**Background**

Resorts and coastal councils need a small solar beach cleaning robot for the strips between sunbeds, where tractor-drawn cleaners don't fit. We sell through dealers, who deliver it by trailer and repair it locally, so any worn unit must come out with hand tools. We have our own plate, tube, machining and welding shops, with regular suppliers for castings, forgings, mouldings, extrusions, rubber, gears, coatings and electronics.

**Goals**

- Clean 2,000 m² an hour on average, at any depth down to 90 mm, and leave the sand combed.
- Keep back litter wider than 12 mm, and swallow bottles of 110 mm diameter whole.
- Hold 50 litres or 60 kg of litter, and empty itself onto the ground.
- Run for five hours on one charge at 48 V and a mean of 1,600 W. Sunlight should add 0.3 kWh on a clear day.
- Reach 4 km/h, and climb 15° ramps with a full basket.
- Carry 400 kg of bags and gear on its back. People will also sit on its edge.

**Constraints**

- 120 machines a year.
- It travels on a trailer with a bed of 3.0 x 1.5 m inside.
- Mass: 650 kg.
- Salt air, wet sand, and a hose-down every day.
- A person standing anywhere beside it must reach an emergency stop to ISO 13850.
- With a flat battery it must still be raised and towed, lashed or slung by standard 2 t shackles, in 26 mm holes.
- Works cost: EUR 15,000, with no more than EUR 10,000 of tooling in all.

## Design

**Where the sieve goes**

The area target sets the width. Five hours at a mean of 1.6 kW is 8 kWh, which allows a working speed of about 2 km/h, so 2,000 m² an hour needs a cut at least 1.0 m wide. If I put the sieve between the tracks, a 1,400 mm machine on a 1,500 mm trailer bed leaves 1,000 mm between two 200 mm tracks. That has no margin, and the battery loses its place. Behind the tracks the cut can take nearly the full width. I choose a low carrier that pulls a hinged sifter: 1,300 mm over the tracks, with a share 1,196 mm wide. That gives 2,390 m² an hour at 2 km/h.

The carrier could run on wheels. Four tyres with footprints of 200 x 150 mm give 0.12 m²; two tracks lying on the sand for 1,000 mm give 0.4 m². With 1,210 kg of machine, litter and gear, that is about 100 kPa against 30. I take tracks. The belly stands 130 mm above the lug tips, and still 114 mm with the 16 mm lugs sunk in, so a 110 mm bottle passes to the share.

**Pulling, and staying level**

I allow 15 kN/m² for cutting loose sand and a tenth of the weight for rolling. At 100 mm depth that is 1.8 + 0.7 = 2.5 kN. Each side has a 2 kW motor with a 30:1 reducer, rated at 175 N m. The sprocket has 11 teeth at 72 mm pitch, so its pitch radius is 126 mm and the two sides pull 2.8 kN, or 7.0 kN at the 440 N m peak. At 96 rpm the machine does 4.6 km/h. A 15° ramp with a full basket takes 2.1 + 0.8 = 2.9 kN, just above the rating and well under the peak.

The shaft runs on two 30208 taper bearings outside the hull. Its 35 mm stub sees about 83 N/mm² at peak torque, taken on the 30 mm left under the keyway, so 42CrMo4 is comfortable. A stainless labyrinth cup flushed with grease keeps the sand from the seal.

The sifter hangs behind the last wheel and wants to tip the machine. I put the drives and the 88 kg battery in the bow against it. I estimate that the centre of mass stays about 200 mm ahead of the rear idlers with the sifter raised and 60 kg in the basket. That has to be weighed.

**Three screws instead of hydraulics**

Lift, depth and emptying are slow and must hold without power. Hydraulics would add a pump, hoses and oil over a bathing beach. Three 10 kN electric actuators lock themselves and take a hand crank, meant to raise a dead machine.

- Lift: the least lever is 280 mm, which gives 2.8 kN m. The sifter, about 250 kg acting 0.6 m behind the hinge, and 60 kg of litter at 1.0 m need 2.1 kN m. The range is 25°. The actuator's foot slides in a 45 mm slot, so the ground can raise the sifter by 8° without bending anything. The hinge has 25 mm stainless pins in bronze bushes; 13 kN over two bushes is about 10 N/mm².
- Depth: 185 mm gives 1.85 kN m. Cutting puts 1.8 kN on the share, 0.35 m below the pivot, which makes 0.63 kN m, and the frame's and sieve's own weight adds about 0.3. If the share catches, the tracks' full grip of about 5 kN makes 1.75 kN m, and with that weight it exceeds the rating; whether the standing screw holds it is to be tested, and if it doesn't, the track driver must cap the pull while the share is down. The edge goes from 47 mm above the sand to 100 mm into it.
- Basket: 105 mm and a cut-out set at 2 kN give 210 N m. The litter and the floor need about 140.

**Shaking sand off litter**

A rotating drum screen needs height and seals at both ends. A flat shaking mesh fits under the roof. It has 10 mm openings and slopes down toward the share, so the shaking must throw litter uphill. Leaning rockers do that. A 12 mm throw at 505 rpm gives 3.4 g.

The 23 kg sieve asks for 0.77 kN x 12 mm / 2 = 4.6 N m at the crank, and 80 kg of sand for at most another 9.4. The 750 W motor, geared 5:1 and then by chain, gives 13 N m, just under that sum, and 33 at peak. The sieve trial must also show its mean load; above 13 N m it needs a stronger motor. Counterweights balance a little over half of the sieve.

Plain bushes would grind in sand at 505 strokes a minute. The rockers swing only about 12°, so I use bonded rubber bushes, in which nothing slides. The connecting rods need full rotation at the crank and get sealed ball bearings.

Litter drops off the sieve's tail into a basket whose perforated floor hinges at the rear. It swings down 70° once the sifter is fully raised. A sawtooth blade behind the basket combs the sand.

**Plate, tube and no tools**

With EUR 10,000 for all tooling, a moulded cover and cast frames are out. Nearly everything structural is laser-cut and bent plate or sawn tube, welded. Round tubes and bosses sit in cut holes, which locate them; jigs hold the rest for welding. Turned pieces are mainly pins, hubs, shafts, bearing seats and shields. Aluminium would bring the mass down, but steel is cheaper and dealers can weld it anywhere. I use S355 in the arms, levers, hitch lugs and hull sides, S235 or DC01 in most other skins, and 450 HB wear plate for the share and sprockets. Painted steel gets a zinc-rich primer. The pivot pins, the sieve's strips and the crankshaft are stainless, because sand or sliding would strip their coating.

The 400 kg rests on a frame of 30 x 30 x 2 tube under the cover, on four posts. The worst place is the front beam at its post holes: 0.9 kN on 127 mm is 114 N m, about 130 N/mm² in S235. Ribs carry people who sit on the wings.

**Leads, and getting at things**

The 200 Ah battery feeds two contactors and three drivers in a sealed aluminium box, with a filter fan blowing through the hull. Every lead to the box ends at its wall in a plug, so the box lifts out whole through the 720 x 790 mm hatch. Four cables leave the stern and loop past the lift axis to a junction box and the solar charger. The stop buttons open both contactors and drop the track brakes without software.

The hull is welded and coated first, then gets its drives, tracks, box and battery. The sifter is built separately: shaker and sieve into the depth frame, that into the main frame, then basket, shell and solar panel. It joins the carrier on two shimmed pins, the lift actuator's foot bolt and the four plugs. The chain guard comes off on four screws and bares the motor's bolts. Pull handles on the bow release the track brakes for towing.

**Check against the brief**

- Area: 2,390 m² an hour by width and speed; to be tested. At 50 mm depth the share lifts about 50 kg of sand a second, at 90 mm about 90, and whether 0.64 m² of mesh passes that is the first trial to run.
- Depth: met, 100 mm. Combed sand: to be tested.
- Litter over 12 mm: met on the mesh with its 10 mm openings, missed at its sides, where 19 mm stay open between the sieve and each depth arm. Cigarette ends can also fall through end-on. Nothing on the open mesh stops round litter rolling back, so it climbs only with sand and litter behind it. Both sides must be closed along the whole sieve and through its whole stroke before release; how that passes the rockers and connecting rods has to be worked out.
- 110 mm bottles: missed at the middle one of the toothed strips that hold the mesh. The depth levers' ends hang 5 mm below the pivot tube there, and at the top of the stroke only about 106 mm stay clear over the strip's edges and 108 beside it. A full row of teeth would leave only about 90 mm under the tube, so each strip goes without the two of its five that pass there. That leaves about 111 mm over the outer strips, and between the strips it is about 113; both are to be tested. Near each side bottles are stopped too: only about 94 mm stay clear under the shaker bracket and 98 under the weight guard, or 83 where the outer strips' teeth pass below it. The crankshaft must rise or its weights get smaller, and the brackets and guards with them. The tube must still rise enough for a bottle to ride through on sand; the depth levers then have to be worked out again.
- Basket: 65 litres level, met. 60 kg is within the actuator's cut-out; emptying is to be tested.
- Five hours: 9.6 kWh against 8.0, met at the 1,600 W mean. That mean holds for about 50 mm depth at 2 km/h; all motors at full rating empty the battery in less than two hours.
- Sun: 100 W for five hours is 0.5 kWh before losses; to be tested.
- Speed: met, 4.6 km/h. Ramp: met on peak torque; grip to be tested. With 200 mm ahead of the idlers, it tips back only if its centre of mass lies over 200 / tan 15° = 750 mm up; that height has to be measured too.
- 400 kg on top: met if spread evenly, standing still, with 130 N/mm² against a yield of 235. Heaped over the front beam's ends, 2.0 kN a side would make about 290, so that beam must get stronger. Seating on the wings: to be tested.
- Trailer: met. At most 2,650 mm long, as the sifter swings up, and 1,326 mm wide over the rear stop buttons.
- Mass: missed. My piece weights add up to about 750 kg. I chose steel for its price, and the trailer needs 100 kg more payload. Can the buyer take 750 kg? If not, 100 kg must come out before release: aluminium of the same thickness saves only about 50 of the 80 kg in the cover and the sifter's skins, so the hull or the frames must get lighter too. The model below has none of the changes that this list still asks for.
- Emergency stop: to be tested. Buttons in the bow plate and the sifter's side would sit only about 0.45 m up, under the 0.6 m that ISO 13850 recommends. Two sit 0.68 m up on the actuator housing, within reach from either side there, but 0.5 m in and almost 0.8 m back from a person beside the middle of the cover, which is too far. So five more stand on posts of bent plate, about 0.7 m up and in the same stop circuit: at the bow, halfway along each side of the cover and at both rear corners. Measured level, the nearest button is then at most 0.72 m from any point of the machine's edge, the worst being the middle of the stern. With the sifter raised, the rear two swing 0.24 m forward, and it is about 0.85 m from there. Reach from all round is to be tried, there above all. Gear on the cover must leave the posts free. The rear posts are still held too weakly: the 2 mm strip under each has its nearest screw ahead of the post and none behind. A forward push of 30 N on the button, 0.14 m above the strip, makes 4.2 N m, about 185 N/mm² in its 34 mm width, which is near yield. Before release each strip needs one more screw into the side plate's flange, between the post's legs, where a key reaches it through the button's hole.
- Salt and hosing: to be tested.
- Repair with hand tools: to be tested. Motors, wheels, actuators and drivers are bolted or pinned, but bearings and bushes are pressed into their pieces. Wheels, rods and rockers can be changed whole; for the bushes in the frames a hand-screwed puller has yet to be designed.
- Recovery: met for towing, lashing and slinging, with brake releases and 26 mm shackle holes at bow and stern. Even with 750 kg on two eyes, 3.7 kN on the 34 x 8 mm beside a hole is 14 N/mm² in S355. Raising by hand is to be tested, since the lift actuator's crank socket faces down at the housing's open underside, among the leads.
- Cost and tooling: not costed; both, welding jigs included, must be added up for 120 machines a year before release. Cut and bent steel, one actuator type in two strokes and the lack of moulds serve it.

design.py (build123d, millimetres) builds the pieces and their assembly, and ends with product, the parts list, where each made piece names the folder of its shop programs. Its other words: bodies: what moves as one, the first standing still; joins: how the copies of a body hold; joints: a tree, each at 0 in the pose drawn; loops: pins that close a linkage; couples: gears, screws, belts and cables; rolls: how it runs on the floor; cables: drawn only; order: each copy with the way it comes from, and how far; show: about six seconds of the product at work; along: threaded on before the wire is fixed; bends: pressed aside as the other moves; digs: goes into the ground; carries: the load of its use; yearly: how many are made in a year; spec: the ratings, loads, sizes and flows of such a product; drives: what moves each axis; tools: tool points with their payload. Part 1 of 5:

FILE: design.py
"""Tracked solar beach cleaning robot: a rubber-tracked carrier with a lifting sifter behind it.

x runs to the right, y forward, z up. Side views are drawn as (y, z).
Carrier pieces are drawn on the ground's axes; sifter pieces on the sifter's own, which lean 3 degrees nose down at work.
"""
import math

from build123d import *


WIDTH = 1300
SIDES = (-1, 1)
CLEAR = {3: 3.4, 4: 4.5, 5: 5.5, 6: 6.6, 8: 9, 10: 11, 12: 13.5}  # ISO 273 clearance holes
WELD_GAP = 0.3  # on the diameter, where a round piece is welded into a cut hole
GRIP, BALL_GRIP, SLIP = 0.03, 0.01, 0.04  # interference of taper and of ball bearings; play of hubs and keys that slide on, and of bonded seats
BUSH_GRIP = 0.0025  # interference of the bronze bushes, as a part of their diameter
FOAM_T, SLEEVE = 6, (8.4, 12, 4)  # closed-cell EPDM, squeezed by a third down to the height of its sleeves

# ---- Tracks: 200 x 72 x 45 rubber tracks with steel cores
TRACK_X, TRACK_W, TRACK_LINKS = 550, 200, 45
CARCASS, LUG_H, HORN_H, CORD = 22, 16, 20, 10  # CORD: the pitch line's depth in the carcass
TRACK_T = CARCASS + LUG_H
HORN_X, WINDOW_L = (15, 29), 40  # the windows are as wide as the gap between the horns
SPROCKET_R, SPROCKET_TEETH, SPROCKET_T, TOOTH_H = 116, 11, 15, 19
SPROCKET = (2450, 225)  # the drives lie in the bow, where they balance the sifter
IDLER_R = 116
IDLER = (1233, TRACK_T + IDLER_R)
ROLLER_R, ROLLER_Y = 70, (1500, 1745, 1990, 2235)
ROLLER_Z = TRACK_T + ROLLER_R
WHEELS = [(y, ROLLER_Z) for y in ROLLER_Y] + [IDLER]

# ---- Wheels: two discs that run outside the track's horns, welded on a hub, on two 6204 bearings
DISC_X, DISC_T = HORN_X[1] + 2, 12
HUB_D, HUB_BORE, HUB_L, HUB_WAIST = 65, 40, 92, (50, 44)
B6204 = (20, 47, 14)  # sealed, with C3 play for the tight outer ring
AXLE_COLLAR_D, AXLE_COLLAR_L, AXLE_L, AXLE_TAP = 26, 56, 99.6, 20
SHIELD_D, SHIELD_L, SHIELD_NOSE, SHIELD_BORE = 46, 8, 28, 20.1

# ---- Track beams and tensioners
BEAM_W, BEAM_H, BEAM_WALL, BEAM_Y, BEAM_Z, BEAM_CAP_T = 100, 50, 3, (1443, 2285), 215, 3
BEAM_TOP = BEAM_Z + BEAM_H / 2
CHEEK_T, RAIL_Z, ARCH_D, ARCH_Z = 6, 202, 150, 65  # the idler fork slides on the roller plates' edge at RAIL_Z
FORK_BOLTS, FORK_TOP, FORK_LEG_T, CRUSH_SLEEVE = [(1520, 219), (1650, 219)], 266, 12, (20, 13)  # a skid turn pushes a loaded idler sideways with 1.3 kN
FORK_TAKE_UP, FORK_SLACK = 15, 45  # the idler goes back as the track wears, and forward to change it
BRIDGE_Y, BRIDGE_T, BRIDGE_H, BRIDGE_TAB, BRIDGE_PLAY, JACK_T, JACK_L = 1352, 12, 40, 24, 1, 15, 90
OUTRIGGER, OUTRIGGER_WALL, OUTRIGGER_Y, OUTRIGGER_Z = (80, 50), 4, (1490, 2170), 171
FOOT_SIZE, FOOT_T, FOOT_BOLTS, FOOT_Z = (162, 116), 12, (130, 84), 192

# ---- Hull
HULL_X, HULL_SIDE_T, PAN_T, STERN_T, DECK_T, HULL_BEND = 400, 5, 3, 5, 4, 6
HULL_IN = HULL_X - HULL_SIDE_T
OUTRIGGER_L = TRACK_X - BEAM_W / 2 - CHEEK_T - HULL_X - FOOT_T
STERN_Y, BOW_Y, BELLY_Z, DECK_Z = 1315, 2540, 130, 515  # with the lugs sunk in, a 2 litre bottle passes under the belly
HULL_TOP = DECK_Z - DECK_T
CHIN = [(BOW_Y - 50, BELLY_Z), (BOW_Y, BELLY_Z + 50)]
HULL_RIB_Y, HULL_RIB_T, HULL_RIB_W = (*OUTRIGGER_Y, 2360), 8, (35, 16)  # behind the outriggers and beside the drives
DECK_BEAM, DECK_BEAM_Y = (6, 30), HULL_RIB_Y[::2]  # from rib to rib under the cover's posts
HATCH, HATCH_Y, HATCH_RIM, HATCH_STUD_OFF, LID_T = (720, 790), 1925, 28, 16, 3
HATCH_STUDS = [(i * (HATCH[0] / 2 + HATCH_STUD_OFF) / 2, HATCH_Y + j * (HATCH[1] / 2 + HATCH_STUD_OFF) / 2) for i in range(-2, 3) for j in range(-2, 3) if 2 in (abs(i), abs(j))]
BEARER_W, BEARER_H, BEARER_T = 50, 25, 3
BEARER_TOP = BELLY_Z + PAN_T + BEARER_H
BOX_BEARERS, BATTERY_BEARERS = (1610, 1810), (2060, 2280)
FORK_X, FORK_T = 16.5, 10  # inner face and thickness of the plates that take an actuator's eye
BOW_Z = 462
SONARS, CAMERA, ISOLATOR, CHARGE = [(s * 290, BOW_Z) for s in SIDES], (0, BOW_Z), (150, BOW_Z), (-150, BOW_Z)  # (x, z) on the bow
RELEASE_X, RELEASE_Z, RELEASE_THREAD, RELEASE_L, RELEASE_LEVER_W = 90, 320, 16, 30, 16  # pull handles on the bow, which lift the brakes for towing
SHACKLE_D, SHACKLE_R, BOW_EYE, STERN_EYE, TOW_EYE_L, TOW_EYE_T = 26, 30, (BOW_Y + 30, 470), (STERN_Y - 34, 481), 90, 10  # for 2 t shackles: to tow, lash and sling it
FAN, OUTLET_GRILLE, GRILLE, GRILLE_T, GRILLE_CUT, GRILLE_SCREWS, FAN_DEPTH = (0, 362), (-135, 425), 150, 8, 125, 138, 60  # air goes in at the bow and out at the stern
SMALL_SHELL, LARGE_SHELL, MOTOR_SHELL = 16, 25, 40  # threads of the wall sockets, which are put in from behind and stay on their leads
SOCKET_BACK, SOCKET_NOSE, PLUG_GRIP, PLUG_L = 15, 22, 10, {SMALL_SHELL: 24, LARGE_SHELL: 32, MOTOR_SHELL: 50}
STERN_SOCKETS, STERN_SHELLS, DECK_GLAND, GLAND_THREAD = (-135, 90, 136, 182), (SMALL_SHELL, *[LARGE_SHELL] * 3), (233, 1440), 16
STOP_GLAND = (320, 2440)  # for the lead of the cover's stop buttons
WELD_NUT = {6: (11, 5, 8), 8: (14, 6.5, 10.5)}  # DIN 929: across flats, height, hole in the sheet
STOP_HOLE, VENT_D = 22.3, 14

# ---- Sprocket drives, z outward from the hull's side
PILOT_D, PILOT_L, DRIVE_PCD, DRIVE_FLANGE_D, DRIVE_FLANGE_T = 90, 4, 134, 156, 14
BARREL_D, BARREL_L, BARREL_BORE, CUP_SEATS, NIPPLE_Z = 104, 114, 69, (32, 74), 37
B30208 = (40, 80, 19.75)
JOURNAL_D = B30208[0] + GRIP
STUB_D, STUB_L, COLLAR_D, COLLAR_END, SHAFT_END, SHAFT_TAP, SHAFT_THREAD = 35, 60, 50, 115, 174, 26, 15
SEAL_Z, SEAL_W, LEAD_IN_L, LEAD_IN_ANGLE = 101, 8, 5, 20  # the seal slides on over a cone to DIN 3760
LEAD_IN_D = COLLAR_D - 2 * LEAD_IN_L * math.tan(math.radians(LEAD_IN_ANGLE))
LABYRINTH_T, LABYRINTH_L, LABYRINTH_GAP = 3, 19, 1  # a cup that turns with the shaft over the housing's end; fresh grease drives the sand out of its gap
HUB_START = COLLAR_END + LABYRINTH_T
DRIVE_KEY_L, STUB_KEY_Z, HUB_KEY_Z = 50, -31, 145
RELIEF_W, RELIEF_D = 2, 0.6  # run-out of the grinding wheel at a shoulder: width, and depth on the diameter
SPROCKET_HUB_D, SPROCKET_HUB_L, HUB_FLANGE_D, HUB_FLANGE_T, SPROCKET_PCD, SPROCKET_BOLTS = 66, 57, 128, 15, 104, 5
SPROCKET_FACE = TRACK_X - HULL_X - SPROCKET_T / 2
END_WASHER_D, END_WASHER_T = 56, 5
REDUCER_L, TRACK_MOTOR_L, BRAKE_L = 135, 165, 60
KEYS = {25: (8, 7, 4), 30: (8, 7, 4), 35: (10, 8, 5), 40: (12, 8, 5)}  # DIN 6885: width, height, depth in the shaft

# ---- Cover
COVER_T, COVER_Y, COVER_Z = 2, (1230, 2500), 610
COVER_FOLDS = [(520, COVER_Z), (578, 555), (WIDTH / 2, 548), (WIDTH / 2, 530)]
COVER_NOTCH_R, COVER_NOTCH_Y = 380, 1135
REAR_POST, FRONT_POST, POST_D, POST_TAP = (346, 1485), (219, 2365), 20, 16
POSTS = [(s * x, y) for x, y in (REAR_POST, FRONT_POST) for s in SIDES]
COVER_TUBE, COVER_TUBE_WALL, COVER_RAIL_Y = 30, 2, (1332, 2440)  # the frame that takes the rated load to the posts
COVER_TUBE_X, COVER_TUBE_Z = REAR_POST[0] - COVER_TUBE / 2, COVER_Z - COVER_T - COVER_TUBE / 2
COVER_TUBE_Y = [FRONT_POST[1] - k * 274 for k in (3, 2, 1)]
WING_RIB_T, WING_RIB_Y, WING_RIB_EDGE = 4, (1345, *COVER_TUBE_Y, 2425), [(505, 576, 20), (560, 530, 20)]  # a person may sit on a wing
POST_L, ANTENNA = COVER_Z - COVER_T - COVER_TUBE_WALL - DECK_Z, (233, 1852)

# ---- Battery and electronics box
BATTERY, BATTERY_Y, BATTERY_FOOT_X, BATTERY_FOOT_T, BATTERY_SLEEVE_D = (640, 380, 280), 2170, 338, 4, 20
BATTERY_Z = BEARER_TOP + SLEEVE[2]
BATTERY_POLES, POLE_Y, POLE_H = {"charge": -150, "solar": -90, "minus": 30, "plus": 150}, 2030, 16
BOX_L, BOX_W, BOX_H, BOX_T, BOX_LIP, BOX_Y, BOX_END_T = 660, 280, 175, 3, 32, 1710, 3
BUFFER_X, BUFFER_H = 305, 20
BOX_Z = BEARER_TOP + BUFFER_H
BOX_FLOOR = BOX_Z + BOX_T
SOCKET_Z, REAR_SOCKETS, FRONT_SOCKETS = 135, (-264, -201, -50, 70, 160, 290), (30, 187, 80, 114, 148, 236, 270)
SOCKET_LEVEL = BOX_Z + SOCKET_Z
REAR_SHELLS, FRONT_SHELLS = (*[MOTOR_SHELL] * 2, *[LARGE_SHELL] * 3, SMALL_SHELL), (*[LARGE_SHELL] * 2, *[SMALL_SHELL] * 5)
BOX_SCREWS = [(x, s * (BOX_W / 2 + 21)) for x in range(-310, 311, 155) for s in SIDES]
UNITS = {  # place on the box's floor, size, terminals from left to right
    "Track driver": ((-180, -50), (190, 130, 50), ("left", "bus", "stop", "right", "sieve", "actuators", "return", "minus", "plus")),
    "Sieve driver": ((-230, 72), (120, 80, 40), ("feed", "bus", "motor")),
    "Actuator driver": ((30, -70), (120, 80, 40), ("feed", "bus", "out")),
    "Safety relay": ((30, -5), (110, 30, 45), ("stop", "feed", "coil 1", "coil 2", "loops")),
    "Converter": ((-107, 72), (110, 80, 40), ("minus", "plus", "out", "relay")),
    "Contactor": ((-9, 72), (70, 55, 60), ("out", "coil", "in")),
    "Main fuse": ((157, 72), (90, 36, 32), ("out", "branch", "in")),
    "Receiver": ((240, 72), (60, 40, 18), ("signal", "antenna"))}
TERMINAL_H, UNIT_FOOT_L, UNIT_FOOT_T, CONTACTOR_PITCH = 8, 14, 3, 78  # each unit is screwed down from above, and is changed in place
BOARD, BOARD_AT, STANDOFF_H = (130, 100, 1.6), (200, -60), 10
BOARD_HOLES = [(i * 60, j * 45) for i in (-1, 0, 1) for j in SIDES]
BOARD_PLUGS = {"supply": (-46, 38), "relay": (-30, 42), "fan": (-15, 38), "stop": (14, 42), "bow": (35, 42), "receiver": (50, 28), "harness": (-40, 0), "bus": (-54, -25)}

# ---- Sifter shell
LEAN = 3  # degrees nose down at work
SIDE_T, FLANGE_W, STRIP_T = 3, 28, 2
SIDE_IN = WIDTH / 2 - SIDE_T
ROOF_Z, KNEE_Z, KNEE_R, SHOULDER_Y, BROW_Y = 598, 416, 80, 272, 865
SIDE_FRONT = [(1012, 450, 20), (1030, 297, 20), (975, 62, 15), (745, 62, 30), (460, 132, 60), (356, 62, 40), (210, 30, 40), (50, 12, 10), (26, 44, 0)]
STRIP_X = WIDTH / 2 - 17
TOP_SCREWS, SLOPE_SCREWS, REAR_SCREWS = (350, 540, 755), (62, 140, 218, 296), (228, 289, 350)
BAND_TOP, BAND_FOLD, BAND_ANGLE, BAND_SKIRT = 216, 93, 25, 52
WALL_Z, WALL_T, WALL_HOLE, WALL_PITCH, WALL_COUNT, WALL_ROW_1 = (204, 382), 2, 9, 15, (82, 11), 223
BLADE_T, BLADE_ANGLE, BLADE_LEG, BLADE_TEETH, BLADE_PITCH, BLADE_DEPTH, BLADE_FLANGE_W = 3, 70, 46, 26, 48.5, 20, 1230
BLADE_STUD_X, BLADE_STUD_AT = range(-580, 581, 145), 28
SHELL_BOLTS, SPACER = [(440, 345), (575, 325), (548, 203), (697, 208)], (36, 10)
SKIRT_Y, SKIRT_Z, SKIRT_T, SKIRT_SCREWS = (750, 960), (53, 125), 4, [(785, 110), (925, 110)]
DEFLECTOR_Z, DEFLECTOR_W, DEFLECTOR_L = 156, 30, (369, 377)  # sheds litter from each side plate into the basket
STOP_POST, STOP_POST_T = (32, 48, 110), 4  # width, length along the machine, and height
STOP_POST_FOOT, STOP_OPENING = 20, 34  # the cover's posts have feet turned out; the leads pass the opening under each clear of its rim, in braided sleeves
# Feet of the stop buttons' posts: on the cover at its front, right and left, each with a foot over the frame, and on the sifter's top strips
STOP_FEET = [(0, FRONT_POST[1] + 36, COVER_Z), *[(-s * 485, COVER_TUBE_Y[1] + 36, COVER_Z) for s in SIDES], *[(s * STRIP_X, 300, ROOF_Z + STRIP_T) for s in SIDES]]

# ---- Sifter frame and solar roof
FRAME_X, FRAME_T = 627, 6
FRAME_OUT = FRAME_X + FRAME_T
DECK_LINE = 570  # top of the cross members
CROSS, CROSS_WALL, CROSS_Y = 40, 3, 310
MAIN, MAIN_WALL, MAIN_Y = 80, 4, 790
MAIN_FRONT = MAIN_Y + MAIN / 2
SADDLE_TOP, SADDLE_LAP = DECK_LINE - 1, 2  # hitch arms and tower plates follow the beam's corners, and are welded through them; the welds are dressed flush under the panel
FRAME_VENTS = [(CROSS_Y, DECK_LINE - CROSS / 2), (MAIN_Y, DECK_LINE - MAIN / 2)]  # of the two tubes, plugged after coating
PANEL, PANEL_REAR, CELL, CELL_PITCH, CELL_COUNT = (1190, 545, 30), 290, (90, 167), (93, 170), (12, 3)
PANEL_Y = PANEL_REAR + PANEL[1] / 2
PANEL_BOLTS = [(s * 575, y) for s in SIDES for y in (400, 680)]
PANEL_STOP, PANEL_BOX = (35, 4, 28), (-420, 120)

# ---- Pivots: 25 mm pins in flanged bronze bushes
PIN_D, PIN_PLAY, PIN_L, PIN_HEAD_D, PIN_HEAD_T, PIN_SCREW_R = 25, 0.15, 58, 56, 6, 21.5
BOSS_D, BOSS_L = 48, 32
BUSH = (25, 32, 25, 39, 3.5)  # bore, outside, length, flange, flange thickness
SHIM, PIVOT_GAP = (25, 35, 2), 2.5  # the gap beside each flange takes up the weldments' errors, and is shimmed on assembly
TUBE_D, TUBE_WALL, BASKET_TUBE_D, BASKET_TUBE_WALL = 42.4, 6, 48.3, 3.2
TUBE_END = FRAME_X - PIVOT_GAP - BUSH[4] - BOSS_L

# ---- Lift
LIFT, HITCH_X, HITCH_T, LUG_T = (1230, 395), 260, 12, 8
LUG_X = (HITCH_X - BOSS_L / 2 - PIVOT_GAP - LUG_T, HITCH_X + BOSS_L / 2 + BUSH[4] + PIVOT_GAP)
LIFT_TOP, LIFT_FOOT, FLOAT = (918, 755), (918, 365), 45  # the foot's bolt rises in a slot when the ground lifts the sifter, by up to 8 degrees
HITCH_WINDOW, HITCH_WINDOW_W = [(1090, 433), (1165, 413)], 40
TOWER_TOE = (5, 9)  # runs under the beam to its middle: height at tip and root
EYE_HOLE, EYE_W, EYE_R, FORK_HOLE = 12.05, 30, 20, 12.5
EYE_BUSH, EYE_PIN_L = (12, 18, 12, 24, 3), 60  # flanged bronze bushes in the forks, and ground shoulder screws for pins
FLOAT_SLOT, THRUST_WASHER, FLOAT_WASHER = EYE_BUSH[1] + 0.2, (12.1, 24, FORK_X - EYE_W / 2), (13, 24, 2.5)  # the foot's bushes slide in the slot
DISC_SPRING, DISC_SPRING_H = (12.2, 25, 1.5), 1.65  # 2.05 high when free; 2.9 kN on four faces damp the foot with 1.4 kN, more than the shaker can move
SHORT_ACTUATOR, LONG_ACTUATOR = (315, 280, 150), (380, 300, 200)  # pin to pin when drawn in, end of the tube, stroke
ACTUATOR_BODY, ACTUATOR_MOTOR = (24, 235), 48
LIFT_LEAD_Z, LEAD_RELIEF, LEAD_RELIEF_D = 438, (960, 470), 84  # bottom of the loop in the actuator's lead, and the scallop in the tail plates that clears it
HOUSING_W, HOUSING_Y, HOUSING_TOP, HOUSING_R, HOUSING_T = 428, (838, 1025), 800, 35, 2
HOUSING_SCREWS, HOUSING_BRACKET_T = [(860, 620), (1003, 620)], 6
HOUSING_IN = HOUSING_W / 2 - HOUSING_T
HOUSING_NOTCH_W, HOUSING_NOTCH_Z = 66, 630  # in its front, for the lift actuator's swing up to the end of its stroke: width, and middle of the round top
HIGH_STOPS = [(s * 130, 740) for s in SIDES]  # (x, z) on its front, 690 above the sand and within reach over either track
POD_AT, POD_H, POD_SCREWS, POD_FOOT_H, POD_FOOT_T = (930, 502), 70, 90, 22, 3  # junction box and solar charger: middle of their undersides
POD_X, POD_SCREW_Z = HOUSING_IN - HOUSING_BRACKET_T, POD_AT[1] + POD_H + POD_FOOT_H / 2
JUNCTION, CHARGER, SOCKET_D, SOCKET_L, SOCKET_PITCH, SOCKET_ROW_1 = (140, 140), (110, 55), 24, 14, 46, 24  # M23 sockets, all underneath, with room for fingers
CHARGER_SOCKETS = {"panel": (-0.5, 0), "battery": (0.5, 0)}  # pitches forward of the middle, and inward from the first row
JUNCTION_SOCKETS = {"harness": (1, 0), "actuators": (1, 1), "sieve in": (1, 2), "sieve out": (0, 0), "tip": (0, 1), "lift": (0, 2), "stop": (-1, 0), "depth": (-1, 1), "lamps": (-1, 2)}
LAMP, LAMP_Y, LAMP_D, LAMP_L = (272, 742), 915, 78, 66
LAMP_BRACKET_Z, LAMP_BRACKET_T, LAMP_SCREWS, LAMP_GROMMET = (690, 764), 3, [(880, 705), (880, 748)], (962, 681)

# ---- Depth frame and share: their sizes are those at the working depth of 75 mm
DIG = 8.5  # degrees from there up to the sand's surface, where they stand in the assembly
STOW = 5  # degrees further up, for carrying a load
OVERTRAVEL = 0.4  # degrees beyond that, where the levers' collars meet the tower plates' feet
DEPTH, ARM_X, ARM_T = (510, 280), 606, 10
ARM_CROWN, ARM_CROWN_R = (680, 460), 120  # the arm's arch over the shaker
DEPTH_LEVER, DEPTH_ANCHOR, LEVER_WINDOW, LEVER_WINDOW_D = (520, 470), (850, 455), (760, 269), 50
TIE, TIE_WALL, TIE_AT, TIE_COLLAR = 60, 3, (845, 255), 10  # the levers' collars round the tie tube clear the actuator when the share is stowed
TIE_COLLAR_OUT = (TIE + WELD_GAP) / 2 + TIE_COLLAR
SHARE_TIP, SHARE_SLOPE, SHARE_L, SHARE_T, SHARE_BEVEL, SHARE_LAND = (1010, -22), 30, 160, 8, 30, 3
SHARE_BED, SHARE_RIB, SHARE_TAIL_W, SHARE_SCREW_AT, SHARE_SCREW_X = (35, 104), (10, 30), 1156, 68, (-540, -270, 0, 270, 540)
FLAP_T, FLAP_L, CLAMP_W, CLAMP_T, CLAMP_X = 4, 100, 24, 2, range(-550, 551, 220)  # flat rubber that bridges from the share's tail to the mesh
SEAT_T, SEAT_Y, SEAT_BEND, SEAT_LEG = 2, (30 - SHARE_L, -10 - SHARE_L), 37, 28  # its bent seat holds it on the mesh even at the bottom of the stroke
SEAT_SCREWS, FLAP_SCREW_Y = [(x, 15 - SHARE_L) for x in CLAMP_X], -15

# ---- Shaker
CRANK, CRANK_D, CRANK_END, THROW = (690, 290), 30, 607, 12
SHAFT_TUBE_D, SHAFT_TUBE_WALL, SHAFT_TUBE_END = 42.4, 2, 428  # stands still round the crankshaft, so that nothing winds on it
BRACKET_X, BRACKET_T, UCF_BOLTS = 470, 6, 83
BRACKET_OUT = BRACKET_X + BRACKET_T
CHAIN_PITCH, CHAIN_LINKS, CHAIN_X = 12.7, 36, 495
CRANK_WHEEL, MOTOR_WHEEL = (19, 60), (16, 50)  # teeth and hub
CHAIN_SPAN = CHAIN_LINKS - (CRANK_WHEEL[0] + MOTOR_WHEEL[0]) / 2
CHAIN_C = CHAIN_PITCH / 4 * (CHAIN_SPAN + math.sqrt(CHAIN_SPAN ** 2 - 2 * ((CRANK_WHEEL[0] - MOTOR_WHEEL[0]) / math.pi) ** 2))
SIEVE_MOTOR, SIEVE_MOTOR_L, MOTOR_BOLTS, MOTOR_SHAFT_D = (CRANK[0], CRANK[1] + CHAIN_C), 250, 70, 25
GUARD, HOOD = (170, 99, -35, 84), (116, 56, 85, 170)  # over the weights, and over the motor's wheel: width, depth, and lower and upper end from the crankshaft
GUARD_T, GUARD_FOOT, GUARD_SLOT, GUARD_NOTCH, GUARD_EAR, CLINCH_HOLE = 2, 22, 98, (104, 51), 24, 6.4
GUARD_SCREWS, HOOD_SCREWS = ([(s * (w / 2 + 13), y) for s in SIDES for y in (low + 15, high - 21)] for w, _, low, high in (GUARD, HOOD))
# Less the eccentrics, the weights balance a little over half of the sieve: what is left is then alike along the stroke and across it
WEIGHT_X, WEIGHT_T, WEIGHT_R, WEIGHT_ARC, WEIGHT_HUB = (520, 545), 25, 78, 130, 30
B6912 = (60, 85, 13)
ECCENTRIC_COLLAR_D, ECCENTRIC_COLLAR_L, ECCENTRIC_L, CLIP_GROOVE = 67, 20, 38, (57, 2.15)
ECCENTRIC_X = WEIGHT_X[1] + WEIGHT_T
SET_SCREW_X = (*[x + WEIGHT_T / 2 for x in WEIGHT_X], ECCENTRIC_X + ECCENTRIC_COLLAR_L / 2)
CHAIN_KEY, END_KEY = (505, 25), (563, 80)  # middle and length along the crankshaft
LINK_X, LINK_T, LINK_R = 590.5, 12, 26
ROCKER_L, ROCKER_LEAN = 120, 41  # from upright, at the bottom of the stroke; they throw the litter at 30 degrees to the mesh, and so up it
ROD_L, ROD_W, ROD_SLOPE, ROD_EYE_D, WRIST_EYE_D = 165, 40, 50, 105, 64  # a sealed ball bearing in each end
ROCKER_BUSH, BUSH_SLEEVE = (38, 17), (10, 24, 19)  # bonded rubber bushes, in which nothing slides: outside and length; bore, outside and length of the inner sleeve
BUSH_WASHER = (10.5, 44, 2.5)  # keeps the link on, should the rubber tear
WRIST_COLLAR_D, WRIST_COLLAR_L, WRIST_SPIGOT_L, FOOT_HOLE = 27, (BUSH_SLEEVE[2] - B6204[2]) / 2, 6.8, 10.2
ROCKER_TOPS = [(600, 262), (925, 190)]
ROCKER_FEET = [(y - ROCKER_L * math.sin(math.radians(ROCKER_LEAN)), z - ROCKER_L * math.cos(math.radians(ROCKER_LEAN))) for y, z in ROCKER_TOPS]
BIG_END = (CRANK[0], CRANK[1] - THROW)  # at rest the sieve hangs low
SMALL_END = (BIG_END[0] + ROD_L * math.cos(math.radians(ROD_SLOPE)), BIG_END[1] - ROD_L * math.sin(math.radians(ROD_SLOPE)))

# ---- Sieve, on its own axes: y runs down its slope from the tail
SIEVE_TAIL, SIEVE_SLOPE, SIEVE_L, SIEVE_X, SIEVE_T, SIEVE_LIP, SIEVE_CHEEK_T = (306, 182), 15, 580, 583, 3, (40, 25), 4
MESH_PITCH, MESH_WIRE, MESH_COUNT, MESH_AT = 12, 2, (48, 46), (4, 17)
MESH_SIZE = [MESH_PITCH * count + MESH_WIRE for count in MESH_COUNT]
RISER_X, RISER_W, RISER_T, RISER_H, RISER_PITCH, RISER_LAND, RISER_FIRST, RISER_TEETH = (-563, 0, 563), 36, 2, 20, 72, 26, 60, 5
RISER_SCREW_Y = [RISER_FIRST + k * RISER_PITCH for k in (1, 3, 5)]
RISER_FLAT = (1, 2)  # the teeth left out, which would pass under the pivot tube and stop a bottle there
TAIL_STRIP_W, TAIL_SCREWS = 42, [(x, 24) for x in (-407, -143, 143, 407)]
NOSE_STRIP_Y = SIEVE_L - 50  # a second strip clamps the mesh's front edge
RIB_Y, RIB = (200, 380), (5, 40)
APRON_X, APRON_T, APRON_Y, APRON_BEND, APRON_L = 581, 1.5, (8, 45), 30, 100  # a steel sheet under the tail shuts the basket's front; it slopes along the stroke

# ---- Basket: its floor hinges at the rear and drops open at the front
BASKET, BASKET_X, BASKET_T, BASKET_CHEEK_T, BASKET_TOP = (55, 53), 617, 2, 4, 130  # its tube also backs the grooming blade
BASKET_FLOOR, BASKET_RISE, BASKET_L, BASKET_NOSE = -BASKET_TUBE_D / 2, 4, 344, 14  # on the floor's own axes, which rise from the hinge by BASKET_RISE degrees
BASKET_LIP, BASKET_LIP_LEAN = 66, 32  # from the tube up to the rear band, leaning back from upright
BASKET_HOLE, BASKET_PITCH, BASKET_COUNT, BASKET_HOLES_Y = 9, 24, (48, 12), 185  # finer than the mesh
BASKET_WALL, BASKET_WALL_SLOPE, BASKET_WALL_H, BASKET_WALL_RETURN = (421, 63), 68, 38, 20  # the fixed front wall, from its foot
SEAL_X, SEAL_Y, SEAL_SCREW_Y = 591, (-10, -68), -25  # flat rubber on its inside, whose edge bears on the apron at every depth; the load presses it tighter
BASKET_WING, BASKET_WING_X = (86, 215), (593, 644)  # its ends reach up beside the sieve
BASKET_WALL_TAB, BASKET_WALL_SCREWS = (66, 30), [(-22, 16), (-52, 16)]
TIP_TOP, TIP_LEAN, TIP_LENGTH, TIP_LUG_X, TIP_LUG_T = (272, 520), 13, 390, 30, 8
TIP_SPACER = (20, 13, TIP_LUG_X - EYE_W / 2 - 0.5)
TIP_FOOT = (TIP_TOP[0] - TIP_LENGTH * math.sin(math.radians(TIP_LEAN)), TIP_TOP[1] - TIP_LENGTH * math.cos(math.radians(TIP_LEAN)))

# ---- Frames of reference
SIFTER = Rot(-LEAN, 0, 0)
RAISED = Pos(0, *DEPTH) * Rot(DIG, 0, 0) * Pos(0, -DEPTH[0], -DEPTH[1])
STOPPED = Pos(0, *DEPTH) * Rot(DIG + STOW + OVERTRAVEL, 0, 0) * Pos(0, -DEPTH[0], -DEPTH[1])
DEPTH_FRAME = SIFTER * RAISED
SIEVE_AXES = Pos(0, *SIEVE_TAIL) * Rot(-SIEVE_SLOPE, 0, 0)
SIEVE = RAISED * SIEVE_AXES
SHARE = RAISED * Pos(0, *SHARE_TIP) * Rot(-SHARE_SLOPE, 0, 0)  # the share lies at -y from its edge
FLOOR = Pos(0, *BASKET) * Rot(BASKET_RISE, 0, 0)
FRONT_WALL = Pos(0, *BASKET_WALL) * Rot(-BASKET_WALL_SLOPE, 0, 0)  # the wall lies at -y from its foot
BAND = Pos(0, 0, BAND_FOLD) * Rot(BAND_ANGLE, 0, 0)  # the band's skirt runs along -z
SLOPE_ANGLE = math.degrees(math.atan2(ROOF_Z - KNEE_Z, SHOULDER_Y - STRIP_T))
SLOPE_L = math.hypot(ROOF_Z - KNEE_Z, SHOULDER_Y - STRIP_T)
SLOPE = Pos(0, STRIP_T, KNEE_Z) * Rot(SLOPE_ANGLE, 0, 0)  # the side plate's sloping edge runs along y
UP = (Align.CENTER, Align.CENTER, Align.MIN)
DOWN = (Align.CENTER, Align.CENTER, Align.MAX)


def on_ground(y, z, frame=SIFTER):
    """A point of the sifter's side view, in the carrier's."""
    p = (frame * Pos(0, y, z)).position
    return p.Y, p.Z


def grid(dx, dy, at=(0, 0)):
    return [(at[0] + i * dx / 2, at[1] + j * dy / 2) for i in SIDES for j in SIDES]


def circle_of(d, count, start=0):
    return [(d / 2 * math.cos(a), d / 2 * math.sin(a)) for k in range(count) for a in [math.radians(start + k * 360 / count)]]


def rounded(corners):
    """A polygon through (u, v) or (u, v, radius)."""
    points, arcs = [Vector(c[0], c[1]) for c in corners], []
    for k, c in enumerate(corners):
        p, r = points[k], c[2] if len(c) > 2 else 0
        a, b = (points[k - 1] - p).normalized(), (points[(k + 1) % len(points)] - p).normalized()
        half = math.acos(max(-1, min(1, a.dot(b)))) / 2
        arcs.append([p + a * (r / math.tan(half)), p + (a + b).normalized() * (r / math.sin(half) - r), p + b * (r / math.tan(half))] if r else [p])
    edges = []
    for arc, following in zip(arcs, arcs[1:] + arcs[:1]):
        edges += [Edge.make_three_point_arc(*arc)] if len(arc) == 3 else []
        edges.append(Edge.make_line(arc[-1], following[0]))
    return Face(Wire(edges))


def wrap(circles):
    """The edges of a taut line round circles (u, v, radius), anticlockwise; radius 0 is a corner."""
    runs = []
    for (u, v, r), (p, q, s) in zip(circles, circles[1:] + circles[:1]):
        angle = math.atan2(q - v, p - u) - math.acos((r - s) / math.hypot(p - u, q - v))
        out = Vector(math.cos(angle), math.sin(angle))
        runs.append((Vector(u, v) + out * r, Vector(p, q) + out * s, Vector(p, q), s, angle))
    edges = []
    for (a, b, centre, r, angle), following in zip(runs, runs[1:] + runs[:1]):
        edges.append(Edge.make_line(a, b))
        middle = angle + (following[4] - angle) % math.tau / 2
        edges += [Edge.make_three_point_arc(b, centre + Vector(math.cos(middle), math.sin(middle)) * r, following[0])] if r else []
    return edges


def hull(circles):
    return Face(Wire(wrap(circles)))


def fold_lines(points, t, r):
    """The two faces of a folded sheet, as corners with radii: points run along one, the metal lies to their left, r is the inside radius."""
    line = [Vector(*p) for p in points]
    normals = [Vector(a.Y - b.Y, b.X - a.X).normalized() for a, b in zip(line, line[1:])]
    near, far = [], []
    for p, a, b in zip(line, normals[:1] + normals, normals + normals[-1:]):
        q, turn = p + (a + b) * (t / (1 + a.dot(b))), a.cross(b).Z
        radii = (0, 0) if abs(turn) < 1e-9 else (r + t, r) if turn > 0 else (r, r + t)
        near.append((p.X, p.Y, radii[0]))
        far.append((q.X, q.Y, radii[1]))
    return near, far


def folded(points, t, r):
    """The section of a folded sheet."""
    near, far = fold_lines(points, t, r)
    return rounded(near + far[::-1])


def holes(points, d):
    return [Face(Wire.make_circle(d / 2, Plane((u, v, 0)))) for u, v in points]


def pierced(w, h, side, pitch, count, at=(0, 0)):
    """A rectangle about the origin with a field of square holes about at."""
    square = Wire.make_rect(side, side)
    spots = [Pos(at[0] + (i - (count[0] - 1) / 2) * pitch, at[1] + (j - (count[1] - 1) / 2) * pitch) for i in range(count[0]) for j in range(count[1])]
    return Face(Wire.make_rect(w, h), [square.moved(p) for p in spots])


def keyway(d):
    """A keyed bore to DIN 6885, the keyway along +x."""
    w, h, deep = KEYS[d]
    with BuildSketch() as bore:
        Circle(d / 2)
        Rectangle(d / 2 + h - deep + 0.3, w + SLIP, align=(Align.MIN, Align.CENTER))
    return bore.sketch


def box_section(w, h, wall):
    with BuildSketch() as section:
        RectangleRounded(w, h, 2 * wall)
        RectangleRounded(w - 2 * wall, h - 2 * wall, wall, mode=Mode.SUBTRACT)
    return section.sketch


def turned(profile):
    """A solid of revolution about z from (diameter, z) points."""
    with BuildPart() as piece:
        with BuildSketch(Plane.XZ):
            Polygon(*[(d / 2, z) for d, z in profile], align=None)
        revolve(axis=Axis.Z)
    return piece.part


def ring(bore, outside, z0, z1):
    return turned([(bore, z0), (outside, z0), (outside, z1), (bore, z1)])


# ======== Hull

def grille_cut(at):
    with BuildSketch() as cut:
        with Locations(at):
            RectangleRounded(GRILLE_CUT, GRILLE_CUT, 3)
        add(holes(grid(GRILLE_SCREWS, GRILLE_SCREWS, at), 5))
    return cut.sketch


def make_hull_pan():
    with BuildPart() as pan:
        with BuildSketch(Plane.YZ):
            add(folded([(STERN_Y + STERN_T, BELLY_Z), *CHIN, (BOW_Y, HULL_TOP)], PAN_T, HULL_BEND))
        extrude(amount=HULL_IN, both=True)
        with BuildSketch(Plane.XZ.offset(-BOW_Y)):
            add(holes([*SONARS, CAMERA, ISOLATOR], 22.5) + holes([CHARGE], 32.5))
            add(holes([(s * RELEASE_X, RELEASE_Z) for s in SIDES], RELEASE_THREAD + 0.5))
            add(grille_cut(FAN))
        extrude(amount=PAN_T, mode=Mode.SUBTRACT)
    return pan.part


def make_hull_stern():
    with BuildPart() as stern:
        with BuildSketch(Plane.XZ.offset(-STERN_Y)):
            with Locations((0, (BELLY_Z + HULL_TOP) / 2)):
                Rectangle(2 * HULL_IN, HULL_TOP - BELLY_Z)
            for x, thread in zip(STERN_SOCKETS, STERN_SHELLS):
                add(holes([(x, SOCKET_LEVEL)], thread + 0.5), mode=Mode.SUBTRACT)
            add(grille_cut(OUTLET_GRILLE), mode=Mode.SUBTRACT)
        extrude(amount=-STERN_T)
    return stern.part


def make_hull_side():
    with BuildPart() as side:
        with BuildSketch(Plane.YZ):
            add(rounded([(STERN_Y, BELLY_Z, 3), *[(*p, HULL_BEND + PAN_T) for p in CHIN], (BOW_Y, HULL_TOP), (STERN_Y, HULL_TOP)]))
            add(holes([SPROCKET], PILOT_D + 0.2), mode=Mode.SUBTRACT)
            with Locations(SPROCKET):
                add(holes(circle_of(DRIVE_PCD, 4, 45), CLEAR[10]), mode=Mode.SUBTRACT)
            add(holes([p for y in OUTRIGGER_Y for p in grid(*FOOT_BOLTS, (y, FOOT_Z))], CLEAR[12]), mode=Mode.SUBTRACT)
        extrude(amount=HULL_SIDE_T)
    return side.part


def make_hull_rib():
    (foot, head), low, top = HULL_RIB_W, BELLY_Z + PAN_T, HULL_TOP
    with BuildPart() as rib:
        with BuildSketch(Plane.XZ):
            add(rounded([(0, low + 8), (0, top - 6), (-6, top), (-head, top), (-head, top - 130, 50), (-foot, FOOT_Z + FOOT_BOLTS[1] / 2, 50), (-foot, low), (-8, low)]))  # its corners clear the hull's seams
            add(holes([(-head / 2, top - 80)], 6), mode=Mode.SUBTRACT)  # for a cable tie
        extrude(amount=HULL_RIB_T / 2, both=True)
    return rib.part


def make_deck_beam():
    with BuildPart() as beam:
        Box(2 * (HULL_IN - HULL_RIB_W[1]), *DECK_BEAM, align=DOWN)
    return beam.part


def make_deck():
    with BuildPart() as deck:
        with BuildSketch():
            with Locations((0, (STERN_Y + BOW_Y) / 2)):
                RectangleRounded(2 * HULL_X, BOW_Y - STERN_Y, 3)
            with Locations((0, HATCH_Y)):
                RectangleRounded(*HATCH, 20, mode=Mode.SUBTRACT)
            add(holes([DECK_GLAND, STOP_GLAND], GLAND_THREAD + 0.5), mode=Mode.SUBTRACT)
        extrude(amount=DECK_T)
    return deck.part


def hatch_outline(hole):
    with BuildSketch() as outline:
        with Locations((0, HATCH_Y)):
            RectangleRounded(HATCH[0] + 2 * HATCH_RIM, HATCH[1] + 2 * HATCH_RIM, 12)
        add(holes(HATCH_STUDS, hole), mode=Mode.SUBTRACT)
    return outline.sketch


def make_hatch():
    with BuildPart() as hatch:
        extrude(hatch_outline(7), amount=LID_T)
    return hatch.part


def make_hatch_gasket():
    with BuildPart() as gasket:
        with BuildSketch():
            add(hatch_outline(SLEEVE[1] + 0.5))
            with Locations((0, HATCH_Y)):
                RectangleRounded(*HATCH, 20, mode=Mode.SUBTRACT)
        extrude(amount=FOAM_T)
    return gasket.part


def make_bearer():
    with BuildPart() as bearer:
        with BuildSketch(Plane.YZ):
            add(folded([(BEARER_W / 2, -BEARER_H), (BEARER_W / 2, 0), (-BEARER_W / 2, 0), (-BEARER_W / 2, -BEARER_H)], BEARER_T, BEARER_T))
        extrude(amount=HULL_IN - 25, both=True)
        with BuildSketch():
            add(holes([(s * BUFFER_X, 0) for s in SIDES], WELD_NUT[6][2]) + holes([(s * BATTERY_FOOT_X, 0) for s in SIDES], WELD_NUT[8][2]))
        extrude(amount=-BEARER_T, mode=Mode.SUBTRACT)
    return bearer.part


def make_tail_plate():
    """It reaches from the belly to the deck, which take the lift's moment edge on."""
    eye, top, relief = on_ground(*LIFT_FOOT), on_ground(LIFT_FOOT[0], LIFT_FOOT[1] + FLOAT), on_ground(*LEAD_RELIEF)
    with BuildPart() as plate:
        with BuildSketch(Plane.YZ) as outline:
            add(hull([(*top, 24), (*eye, 24), (STERN_Y, BELLY_Z, 0), (STERN_Y, HULL_TOP, 0)]))
            add(holes([relief], LEAD_RELIEF_D), mode=Mode.SUBTRACT)
            fillet(outline.vertices().sort_by_distance(relief)[:2], 10)
            add(hull([(eye[0] + 100, eye[1] + 20, 25), (STERN_Y - 45, BELLY_Z + 72, 15), (STERN_Y - 45, HULL_TOP - 64, 15)]), mode=Mode.SUBTRACT)
            add(hull([(*eye, FLOAT_SLOT / 2), (*top, FLOAT_SLOT / 2)]), mode=Mode.SUBTRACT)
        extrude(amount=FORK_T)
    return plate.part


def pin_screws(at):
    return [(at[0] + s * PIN_SCREW_R, at[1]) for s in SIDES]


def make_hitch_lug():
    eye = on_ground(*LIFT)
    with BuildPart() as lug:
        with BuildSketch(Plane.YZ):
            add(hull([(*eye, 36), (STERN_Y - 10, BELLY_Z, 0), (STERN_Y, BELLY_Z, 0), (STERN_Y, HULL_TOP, 0), (*STERN_EYE, SHACKLE_R)]))
            add(holes([eye], PIN_D) + holes(pin_screws(eye), 6) + holes([STERN_EYE], SHACKLE_D), mode=Mode.SUBTRACT)
        extrude(amount=LUG_T)
    return lug.part


def make_tow_eye():
    """It is welded flat on the hull's side."""
    y, z = BOW_EYE
    with BuildPart() as eye:
        with BuildSketch(Plane.YZ):
            add(hull([(y, z, SHACKLE_R), (y - TOW_EYE_L, z, 20)]))
            add(holes([BOW_EYE], SHACKLE_D), mode=Mode.SUBTRACT)
        extrude(amount=TOW_EYE_T)
    return eye.part


def make_cover_post():
    with BuildPart() as post:
        Cylinder(POST_D / 2, POST_L, align=UP)
        with Locations((0, 0, POST_L)):
            Hole(4, POST_TAP + 4)
    return post.part


def make_cover():
    with BuildPart() as cover:
        with BuildSketch(Plane.XZ.offset(-COVER_Y[1])):
            add(folded(COVER_FOLDS[::-1] + [(-x, z) for x, z in COVER_FOLDS], COVER_T, 3))
        extrude(amount=COVER_Y[1] - COVER_Y[0])
        with BuildSketch(Plane.XY.offset(COVER_Z)):
            add(holes([(0, COVER_NOTCH_Y)], 2 * COVER_NOTCH_R) + holes(POSTS, CLEAR[8]) + holes([ANTENNA], 16.5) + holes([p[:2] for p in STOP_FEET[:3]], STOP_OPENING))
        extrude(amount=-COVER_T, mode=Mode.SUBTRACT)
    return cover.part


def cover_frame_tube(half, posts=()):
    """A post enters the tube from below and bears on its top wall."""
    with BuildPart() as tube:
        add(square_tube(COVER_TUBE, COVER_TUBE_WALL, half))
        for x in posts:
            with Locations(Pos(x, 0, -COVER_TUBE / 2) * Rot(180, 0, 0)):
                CounterBoreHole(CLEAR[8] / 2, POST_D / 2 + 0.5, COVER_TUBE / 2)
    return tube.part


def make_cover_tube():
    return cover_frame_tube(COVER_TUBE_X)


def make_cover_beam():
    return cover_frame_tube(COVER_TUBE_X, [s * FRONT_POST[0] for s in SIDES])


def make_cover_rail():
    return cover_frame_tube((COVER_RAIL_Y[1] - COVER_RAIL_Y[0]) / 2, [REAR_POST[1] - sum(COVER_RAIL_Y) / 2])


def make_wing_rib():
    """It follows the cover's underside from the rail out to the lip."""
    x = REAR_POST[0] + COVER_TUBE / 2
    _, under = fold_lines([*COVER_FOLDS[::-1], (x, COVER_Z)], COVER_T, 3)
    with BuildPart() as rib:
        with BuildSketch(Plane.XZ):
            add(rounded([*under, (x, COVER_TUBE_Z - COVER_TUBE / 2), *WING_RIB_EDGE]))
        extrude(amount=WING_RIB_T / 2, both=True)
    return rib.part


# ======== Track units

def make_track_beam():
    with BuildPart() as beam:
        with BuildSketch(Plane.XZ.offset(-BEAM_Y[1])):
            with Locations((0, BEAM_Z)):
                add(box_section(BEAM_W, BEAM_H, BEAM_WALL))
        extrude(amount=BEAM_Y[1] - BEAM_Y[0])
        with BuildSketch(Plane.YZ):
            add(holes(FORK_BOLTS, CRUSH_SLEEVE[0] + WELD_GAP))
        extrude(amount=BEAM_W, both=True, mode=Mode.SUBTRACT)
    return beam.part


def make_crush_sleeve():
    with BuildPart() as sleeve:
        Cylinder(CRUSH_SLEEVE[0] / 2, BEAM_W)
        Hole(CRUSH_SLEEVE[1] / 2)
    return sleeve.part


def make_roller_plate():
    low, step, rear, front = ROLLER_Z - 28, FORK_BOLTS[1][0] + FORK_SLACK + 45, BEAM_Y[0] + 2, BEAM_Y[1] - 10
    with BuildPart() as plate:
        with BuildSketch(Plane.YZ):
            add(rounded([(rear, 135, 10), (ROLLER_Y[0] - 30, low, 20), (front, low, 30), (front, BEAM_TOP - 14, 6), (step + 25, BEAM_TOP - 14, 8), (step, RAIL_Z, 8), (rear, RAIL_Z, 4)]))
            add(holes(WHEELS[:-1], CLEAR[12]), mode=Mode.SUBTRACT)
            add(holes([((a + b) / 2, ARCH_Z) for a, b in zip(ROLLER_Y, ROLLER_Y[1:])], ARCH_D), mode=Mode.SUBTRACT)  # sand falls out between the rollers
        extrude(amount=CHEEK_T)
    return plate.part


def make_outrigger():
    with BuildPart() as tube:
        with BuildSketch(Plane.YZ):
            add(box_section(*OUTRIGGER, OUTRIGGER_WALL))
        extrude(amount=OUTRIGGER_L / 2, both=True)
    return tube.part


def make_outrigger_foot():
    with BuildPart() as foot:
        with BuildSketch(Plane.YZ):
            RectangleRounded(*FOOT_SIZE, 12)
            add(holes(grid(*FOOT_BOLTS), 12) + holes([(0, OUTRIGGER_Z - FOOT_Z)], 20), mode=Mode.SUBTRACT)  # the middle hole vents the tube, until the hull's side seals it
        extrude(amount=FOOT_T)
    return foot.part


def beam_end(t, tapped=False):
    with BuildPart() as end:
        with BuildSketch(Plane.XZ):
            RectangleRounded(BEAM_W - BEAM_WALL, BEAM_H - BEAM_WALL, 1.5 * BEAM_WALL)
            if tapped:
                Circle(6, mode=Mode.SUBTRACT)
        extrude(amount=t)
    return end.part


def make_jack_lug():
    """It shuts the beam's rear end and takes the jack screw."""
    return beam_end(JACK_T, True)


def make_beam_cap():
    return beam_end(BEAM_CAP_T)


def make_fork_leg():
    """The two legs are separate, so that their bolts draw them to the beam whatever its width."""
    (y, z), front = IDLER, FORK_BOLTS[1][0] + 35
    with BuildPart() as leg:
        with BuildSketch(Plane.YZ):
            add(rounded([(front, RAIL_Z, 5), (front, BEAM_TOP + 4, 12), (FORK_BOLTS[0][0] + 30, FORK_TOP, 60), (BRIDGE_Y, FORK_TOP, 80), (y - 36, z + 8, 20), (y - 4, z - 38, 20),
                         (BRIDGE_Y + 15, RAIL_Z - 16, 20), (BRIDGE_Y + 40, RAIL_Z, 20)]))
            with Locations(*[(u + (FORK_TAKE_UP - FORK_SLACK) / 2, w) for u, w in FORK_BOLTS]):
                SlotCenterToCenter(FORK_SLACK + FORK_TAKE_UP, CLEAR[12], mode=Mode.SUBTRACT)
            with Locations((BRIDGE_Y, BEAM_Z)):
                Rectangle(BRIDGE_T + WELD_GAP, BRIDGE_TAB + WELD_GAP, align=(Align.MIN, Align.CENTER), mode=Mode.SUBTRACT)
            add(holes([IDLER], CLEAR[12]), mode=Mode.SUBTRACT)
        extrude(amount=FORK_LEG_T)
    return leg.part


def make_fork_bridge():
    """Its tabs sit in the legs' slots, and the jack screw's head presses on it."""
    with BuildPart() as bridge:
        with BuildSketch(Plane.XZ):
            RectangleRounded(BEAM_W - 2 * BRIDGE_PLAY, BRIDGE_H, 3)
            Rectangle(BEAM_W + 2 * FORK_LEG_T, BRIDGE_TAB)
        extrude(amount=-BRIDGE_T)
    return bridge.part

def make_wheel_hub():
    with BuildPart() as hub:
        Cylinder(HUB_D / 2, HUB_L)
        Hole(HUB_BORE / 2)
        add(ring(HUB_WAIST[0], HUB_D + 2, -HUB_WAIST[1] / 2, HUB_WAIST[1] / 2), mode=Mode.SUBTRACT)
        for s in SIDES:
            with BuildSketch(Plane.XY.offset(s * AXLE_COLLAR_L / 2)):
                Circle((B6204[1] - BALL_GRIP) / 2)  # seat of a 6204 bearing
            extrude(amount=s * HUB_L, mode=Mode.SUBTRACT)
        chamfer(hub.edges().group_by(Axis.Z)[0] + hub.edges().group_by(Axis.Z)[-1], 1)
    return hub.part


def wheel_disc(radius, windows):
    with BuildPart() as disc:
        with BuildSketch():
            Circle(radius)
            Circle((HUB_D + WELD_GAP) / 2, mode=Mode.SUBTRACT)
            if windows:
                add(holes(circle_of(radius + HUB_D / 2, windows), 52), mode=Mode.SUBTRACT)
        extrude(amount=DISC_T)
    return disc.part


def make_roller_disc():
    return wheel_disc(ROLLER_R, 0)


def make_idler_disc():
    return wheel_disc(IDLER_R, 6)


def make_wheel_axle():
    with BuildPart() as axle:
        Cylinder((B6204[0] + BALL_GRIP) / 2, AXLE_L)
        chamfer(axle.edges().filter_by(GeomType.CIRCLE), 0.5)
        Cylinder(AXLE_COLLAR_D / 2, AXLE_COLLAR_L)
        with Locations(Plane.XY.offset(AXLE_L / 2), Plane.YX.offset(AXLE_L / 2)):
            Hole(6, AXLE_TAP + 4)
    return axle.part


def make_sand_shield():
    with BuildPart() as shield:
        Cylinder(SHIELD_NOSE / 2, SHIELD_L, align=UP)
        with Locations((0, 0, 1)):
            Cylinder(SHIELD_D / 2, SHIELD_L - 1, align=UP)  # runs in the hub's bore as a labyrinth
        Hole(SHIELD_BORE / 2)
    return shield.part


NIPPLE = Pos(BARREL_D / 2, 0, NIPPLE_Z) * Rot(0, 90, 0)


def make_bearing_housing():
    with BuildPart() as housing:
        Cylinder(BARREL_D / 2, BARREL_L, align=UP)
        Cylinder(DRIVE_FLANGE_D / 2, DRIVE_FLANGE_T, align=UP)
        Cylinder(PILOT_D / 2, PILOT_L, align=DOWN)
        Hole(BARREL_BORE / 2)
        for z, way in zip(CUP_SEATS, SIDES):
            with BuildSketch(Plane.XY.offset(z)):
                Circle((B30208[1] - GRIP) / 2)  # seat of a 30208 cup
            extrude(amount=way * BARREL_L, mode=Mode.SUBTRACT)
        chamfer(housing.edges().group_by(Axis.Z)[0] + housing.edges().group_by(Axis.Z)[-1], 1)
        with Locations(*circle_of(DRIVE_PCD, 4, 45)):
            Hole(CLEAR[10] / 2)
        with Locations(NIPPLE):
            CounterBoreHole(2.5, 3, 8, BARREL_D / 4)  # grease goes in between the bearings
    return housing.part


def make_labyrinth_cup():
    inside = BARREL_D + 2 * LABYRINTH_GAP
    with BuildPart() as cup:
        with Locations((0, 0, HUB_START)):
            Cylinder(inside / 2 + LABYRINTH_T, LABYRINTH_L, align=DOWN)
            Hole(B30208[0] / 2 + 0.05)
        with Locations((0, 0, COLLAR_END)):
            Cylinder(inside / 2, LABYRINTH_L, align=DOWN, mode=Mode.SUBTRACT)
    return cup.part


def make_drive_shaft():
    collar = CUP_SEATS[1] + B30208[2]
    with BuildPart() as shaft:
        Cylinder((STUB_D - SLIP) / 2, STUB_L, align=DOWN)
        Cylinder((B30208[0] - SLIP) / 2, SHAFT_END, align=UP)
        Cylinder(B30208[0] / 2, SHAFT_THREAD, align=UP)  # M40 x 1.5, for a KM8 nut
        rims = shaft.edges().filter_by(GeomType.CIRCLE).group_by(Axis.Z)
        chamfer([rims[0][0], rims[1].sort_by(SortBy.RADIUS)[-1], rims[-1][0]], 1)
        with Locations((0, 0, SHAFT_THREAD)):
            Cylinder(JOURNAL_D / 2, collar - SHAFT_THREAD, align=UP)
        with Locations((0, 0, collar)):
            Cylinder(COLLAR_D / 2, COLLAR_END - LEAD_IN_L - collar, align=UP)  # the seal runs here, hardened, ground and chromed
        with Locations((0, 0, COLLAR_END)):
            Cone(COLLAR_D / 2, LEAD_IN_D / 2, LEAD_IN_L, align=DOWN)
        for d, z in ((STUB_D, -RELIEF_W), (B30208[0], collar - RELIEF_W), (B30208[0], COLLAR_END)):
            add(ring(d - RELIEF_D, COLLAR_D + 2, z, z + RELIEF_W), mode=Mode.SUBTRACT)
        with Locations((0, 0, SHAFT_END)):
            Hole(6, SHAFT_TAP + 4)
        for d, z in ((STUB_D, STUB_KEY_Z), (B30208[0], HUB_KEY_Z)):
            with BuildSketch(Plane.YZ.offset(d / 2 - KEYS[d][2])):
                with Locations((0, z)):
                    SlotOverall(DRIVE_KEY_L, KEYS[d][0], rotation=90)
            extrude(amount=d, mode=Mode.SUBTRACT)
    return shaft.part


def make_sprocket_hub():
    with BuildPart() as hub:
        with Locations((0, 0, HUB_START)):
            Cylinder(SPROCKET_HUB_D / 2, SPROCKET_HUB_L, align=UP)
            Hole(B30208[0] / 2)
        chamfer(hub.edges().filter_by(GeomType.CIRCLE), 1)
        with Locations((0, 0, SPROCKET_FACE)):
            Cylinder(HUB_FLANGE_D / 2, HUB_FLANGE_T, align=DOWN)
        extrude(keyway(B30208[0]), amount=2 * SHAFT_END, mode=Mode.SUBTRACT)
        with Locations(*circle_of(SPROCKET_PCD, SPROCKET_BOLTS)):
            Hole(5)
    return hub.part


def make_sprocket():
    with BuildPart() as sprocket:
        with BuildSketch():
            Circle(SPROCKET_R)
            with PolarLocations(SPROCKET_R, SPROCKET_TEETH):
                add(rounded([(-4, -17), (TOOTH_H, -8, 5), (TOOTH_H, 8, 5), (-4, 17)]))
            Circle((SPROCKET_HUB_D + WELD_GAP) / 2, mode=Mode.SUBTRACT)
            add(holes(circle_of(SPROCKET_PCD, SPROCKET_BOLTS), CLEAR[10]), mode=Mode.SUBTRACT)
            add(holes(circle_of(160, SPROCKET_BOLTS, 180 / SPROCKET_BOLTS), 36), mode=Mode.SUBTRACT)  # sand falls through these
        extrude(amount=SPROCKET_T)
    return sprocket.part


def make_end_washer():
    with BuildPart() as washer:
        Cylinder(END_WASHER_D / 2, END_WASHER_T, align=UP)
        Hole(CLEAR[12] / 2)
    return washer.part


# ======== Electronics box and battery seat

def unit_places(name):
    (x, y), _, _ = UNITS[name]
    return [(x + k * CONTACTOR_PITCH, y) for k in range(2 if name == "Contactor" else 1)]


def unit_feet(name):
    """The feet of the front row point fore and aft, the others sideways."""
    (_, y), (w, d, _), _ = UNITS[name]
    return [(0, s * (d + UNIT_FOOT_L) / 2) if y > 0 else (s * (w + UNIT_FOOT_L) / 2, 0) for s in SIDES]


def unit_screws():
    return [(x + u, y + v) for name in UNITS for x, y in unit_places(name) for u, v in unit_feet(name)]


def board_screws():
    return [(BOARD_AT[0] + x, BOARD_AT[1] + y) for x, y in BOARD_HOLES]


def make_box_tray():
    y = BOX_W / 2
    with BuildPart() as tray:
        with BuildSketch(Plane.YZ):
            add(folded([(-y - BOX_LIP, BOX_H - BOX_T), (-y, BOX_H - BOX_T), (-y, 0), (y, 0), (y, BOX_H - BOX_T), (y + BOX_LIP, BOX_H - BOX_T)], BOX_T, 4))
        extrude(amount=BOX_L / 2, both=True)
        with BuildSketch():
            add(holes([(s * BUFFER_X, b - BOX_Y) for s in SIDES for b in BOX_BEARERS], CLEAR[6]) + holes(BOX_SCREWS, CLINCH_HOLE))
            add(holes(unit_screws(), CLINCH_HOLE) + holes(board_screws(), 3))
        extrude(amount=BOX_H, mode=Mode.SUBTRACT)
        for sockets, way in ((zip(REAR_SOCKETS, REAR_SHELLS), 1), (zip(FRONT_SOCKETS, FRONT_SHELLS), -1)):
            with BuildSketch(Plane.XZ):
                for x, thread in sockets:
                    add(holes([(x, SOCKET_Z)], thread + 0.5))
            extrude(amount=way * BOX_W, mode=Mode.SUBTRACT)
    return tray.part


def make_box_end():
    y = BOX_W / 2 - BOX_T
    with BuildPart() as end:
        with BuildSketch(Plane.YZ):
            add(rounded([(-y, BOX_T, 4), (y, BOX_T, 4), (y, BOX_H), (-y, BOX_H)]))
        extrude(amount=BOX_END_T)
    return end.part


def make_box_lid():
    with BuildPart() as lid:
        with BuildSketch():
            RectangleRounded(BOX_L, BOX_W + 2 * BOX_LIP, 4)
            add(holes(BOX_SCREWS, CLEAR[5]), mode=Mode.SUBTRACT)
        extrude(amount=BOX_T)
    return lid.part


def make_box_gasket():
    with BuildPart() as gasket:
        with BuildSketch():
            RectangleRounded(BOX_L, BOX_W + 2 * BOX_LIP, 4)
            RectangleRounded(BOX_L - 30, BOX_W - 2 * BOX_T, 8, mode=Mode.SUBTRACT)
            add(holes(BOX_SCREWS, SLEEVE[1] + 0.5), mode=Mode.SUBTRACT)
        extrude(amount=FOAM_T)
    return gasket.part


def make_control_board():
    with BuildPart() as board:
        with BuildSketch():
            Rectangle(*BOARD[:2])
            add(holes(BOARD_HOLES, 3.2), mode=Mode.SUBTRACT)
        extrude(amount=BOARD[2])
    return board.part


def make_battery_pad():
    with BuildPart() as pad:
        with BuildSketch():
            RectangleRounded(2 * BATTERY_FOOT_X + 36, BEARER_W - 12, 4)
            add(holes([(s * BATTERY_FOOT_X, 0) for s in SIDES], BATTERY_SLEEVE_D + 0.5), mode=Mode.SUBTRACT)
        extrude(amount=FOAM_T)
    return pad.part
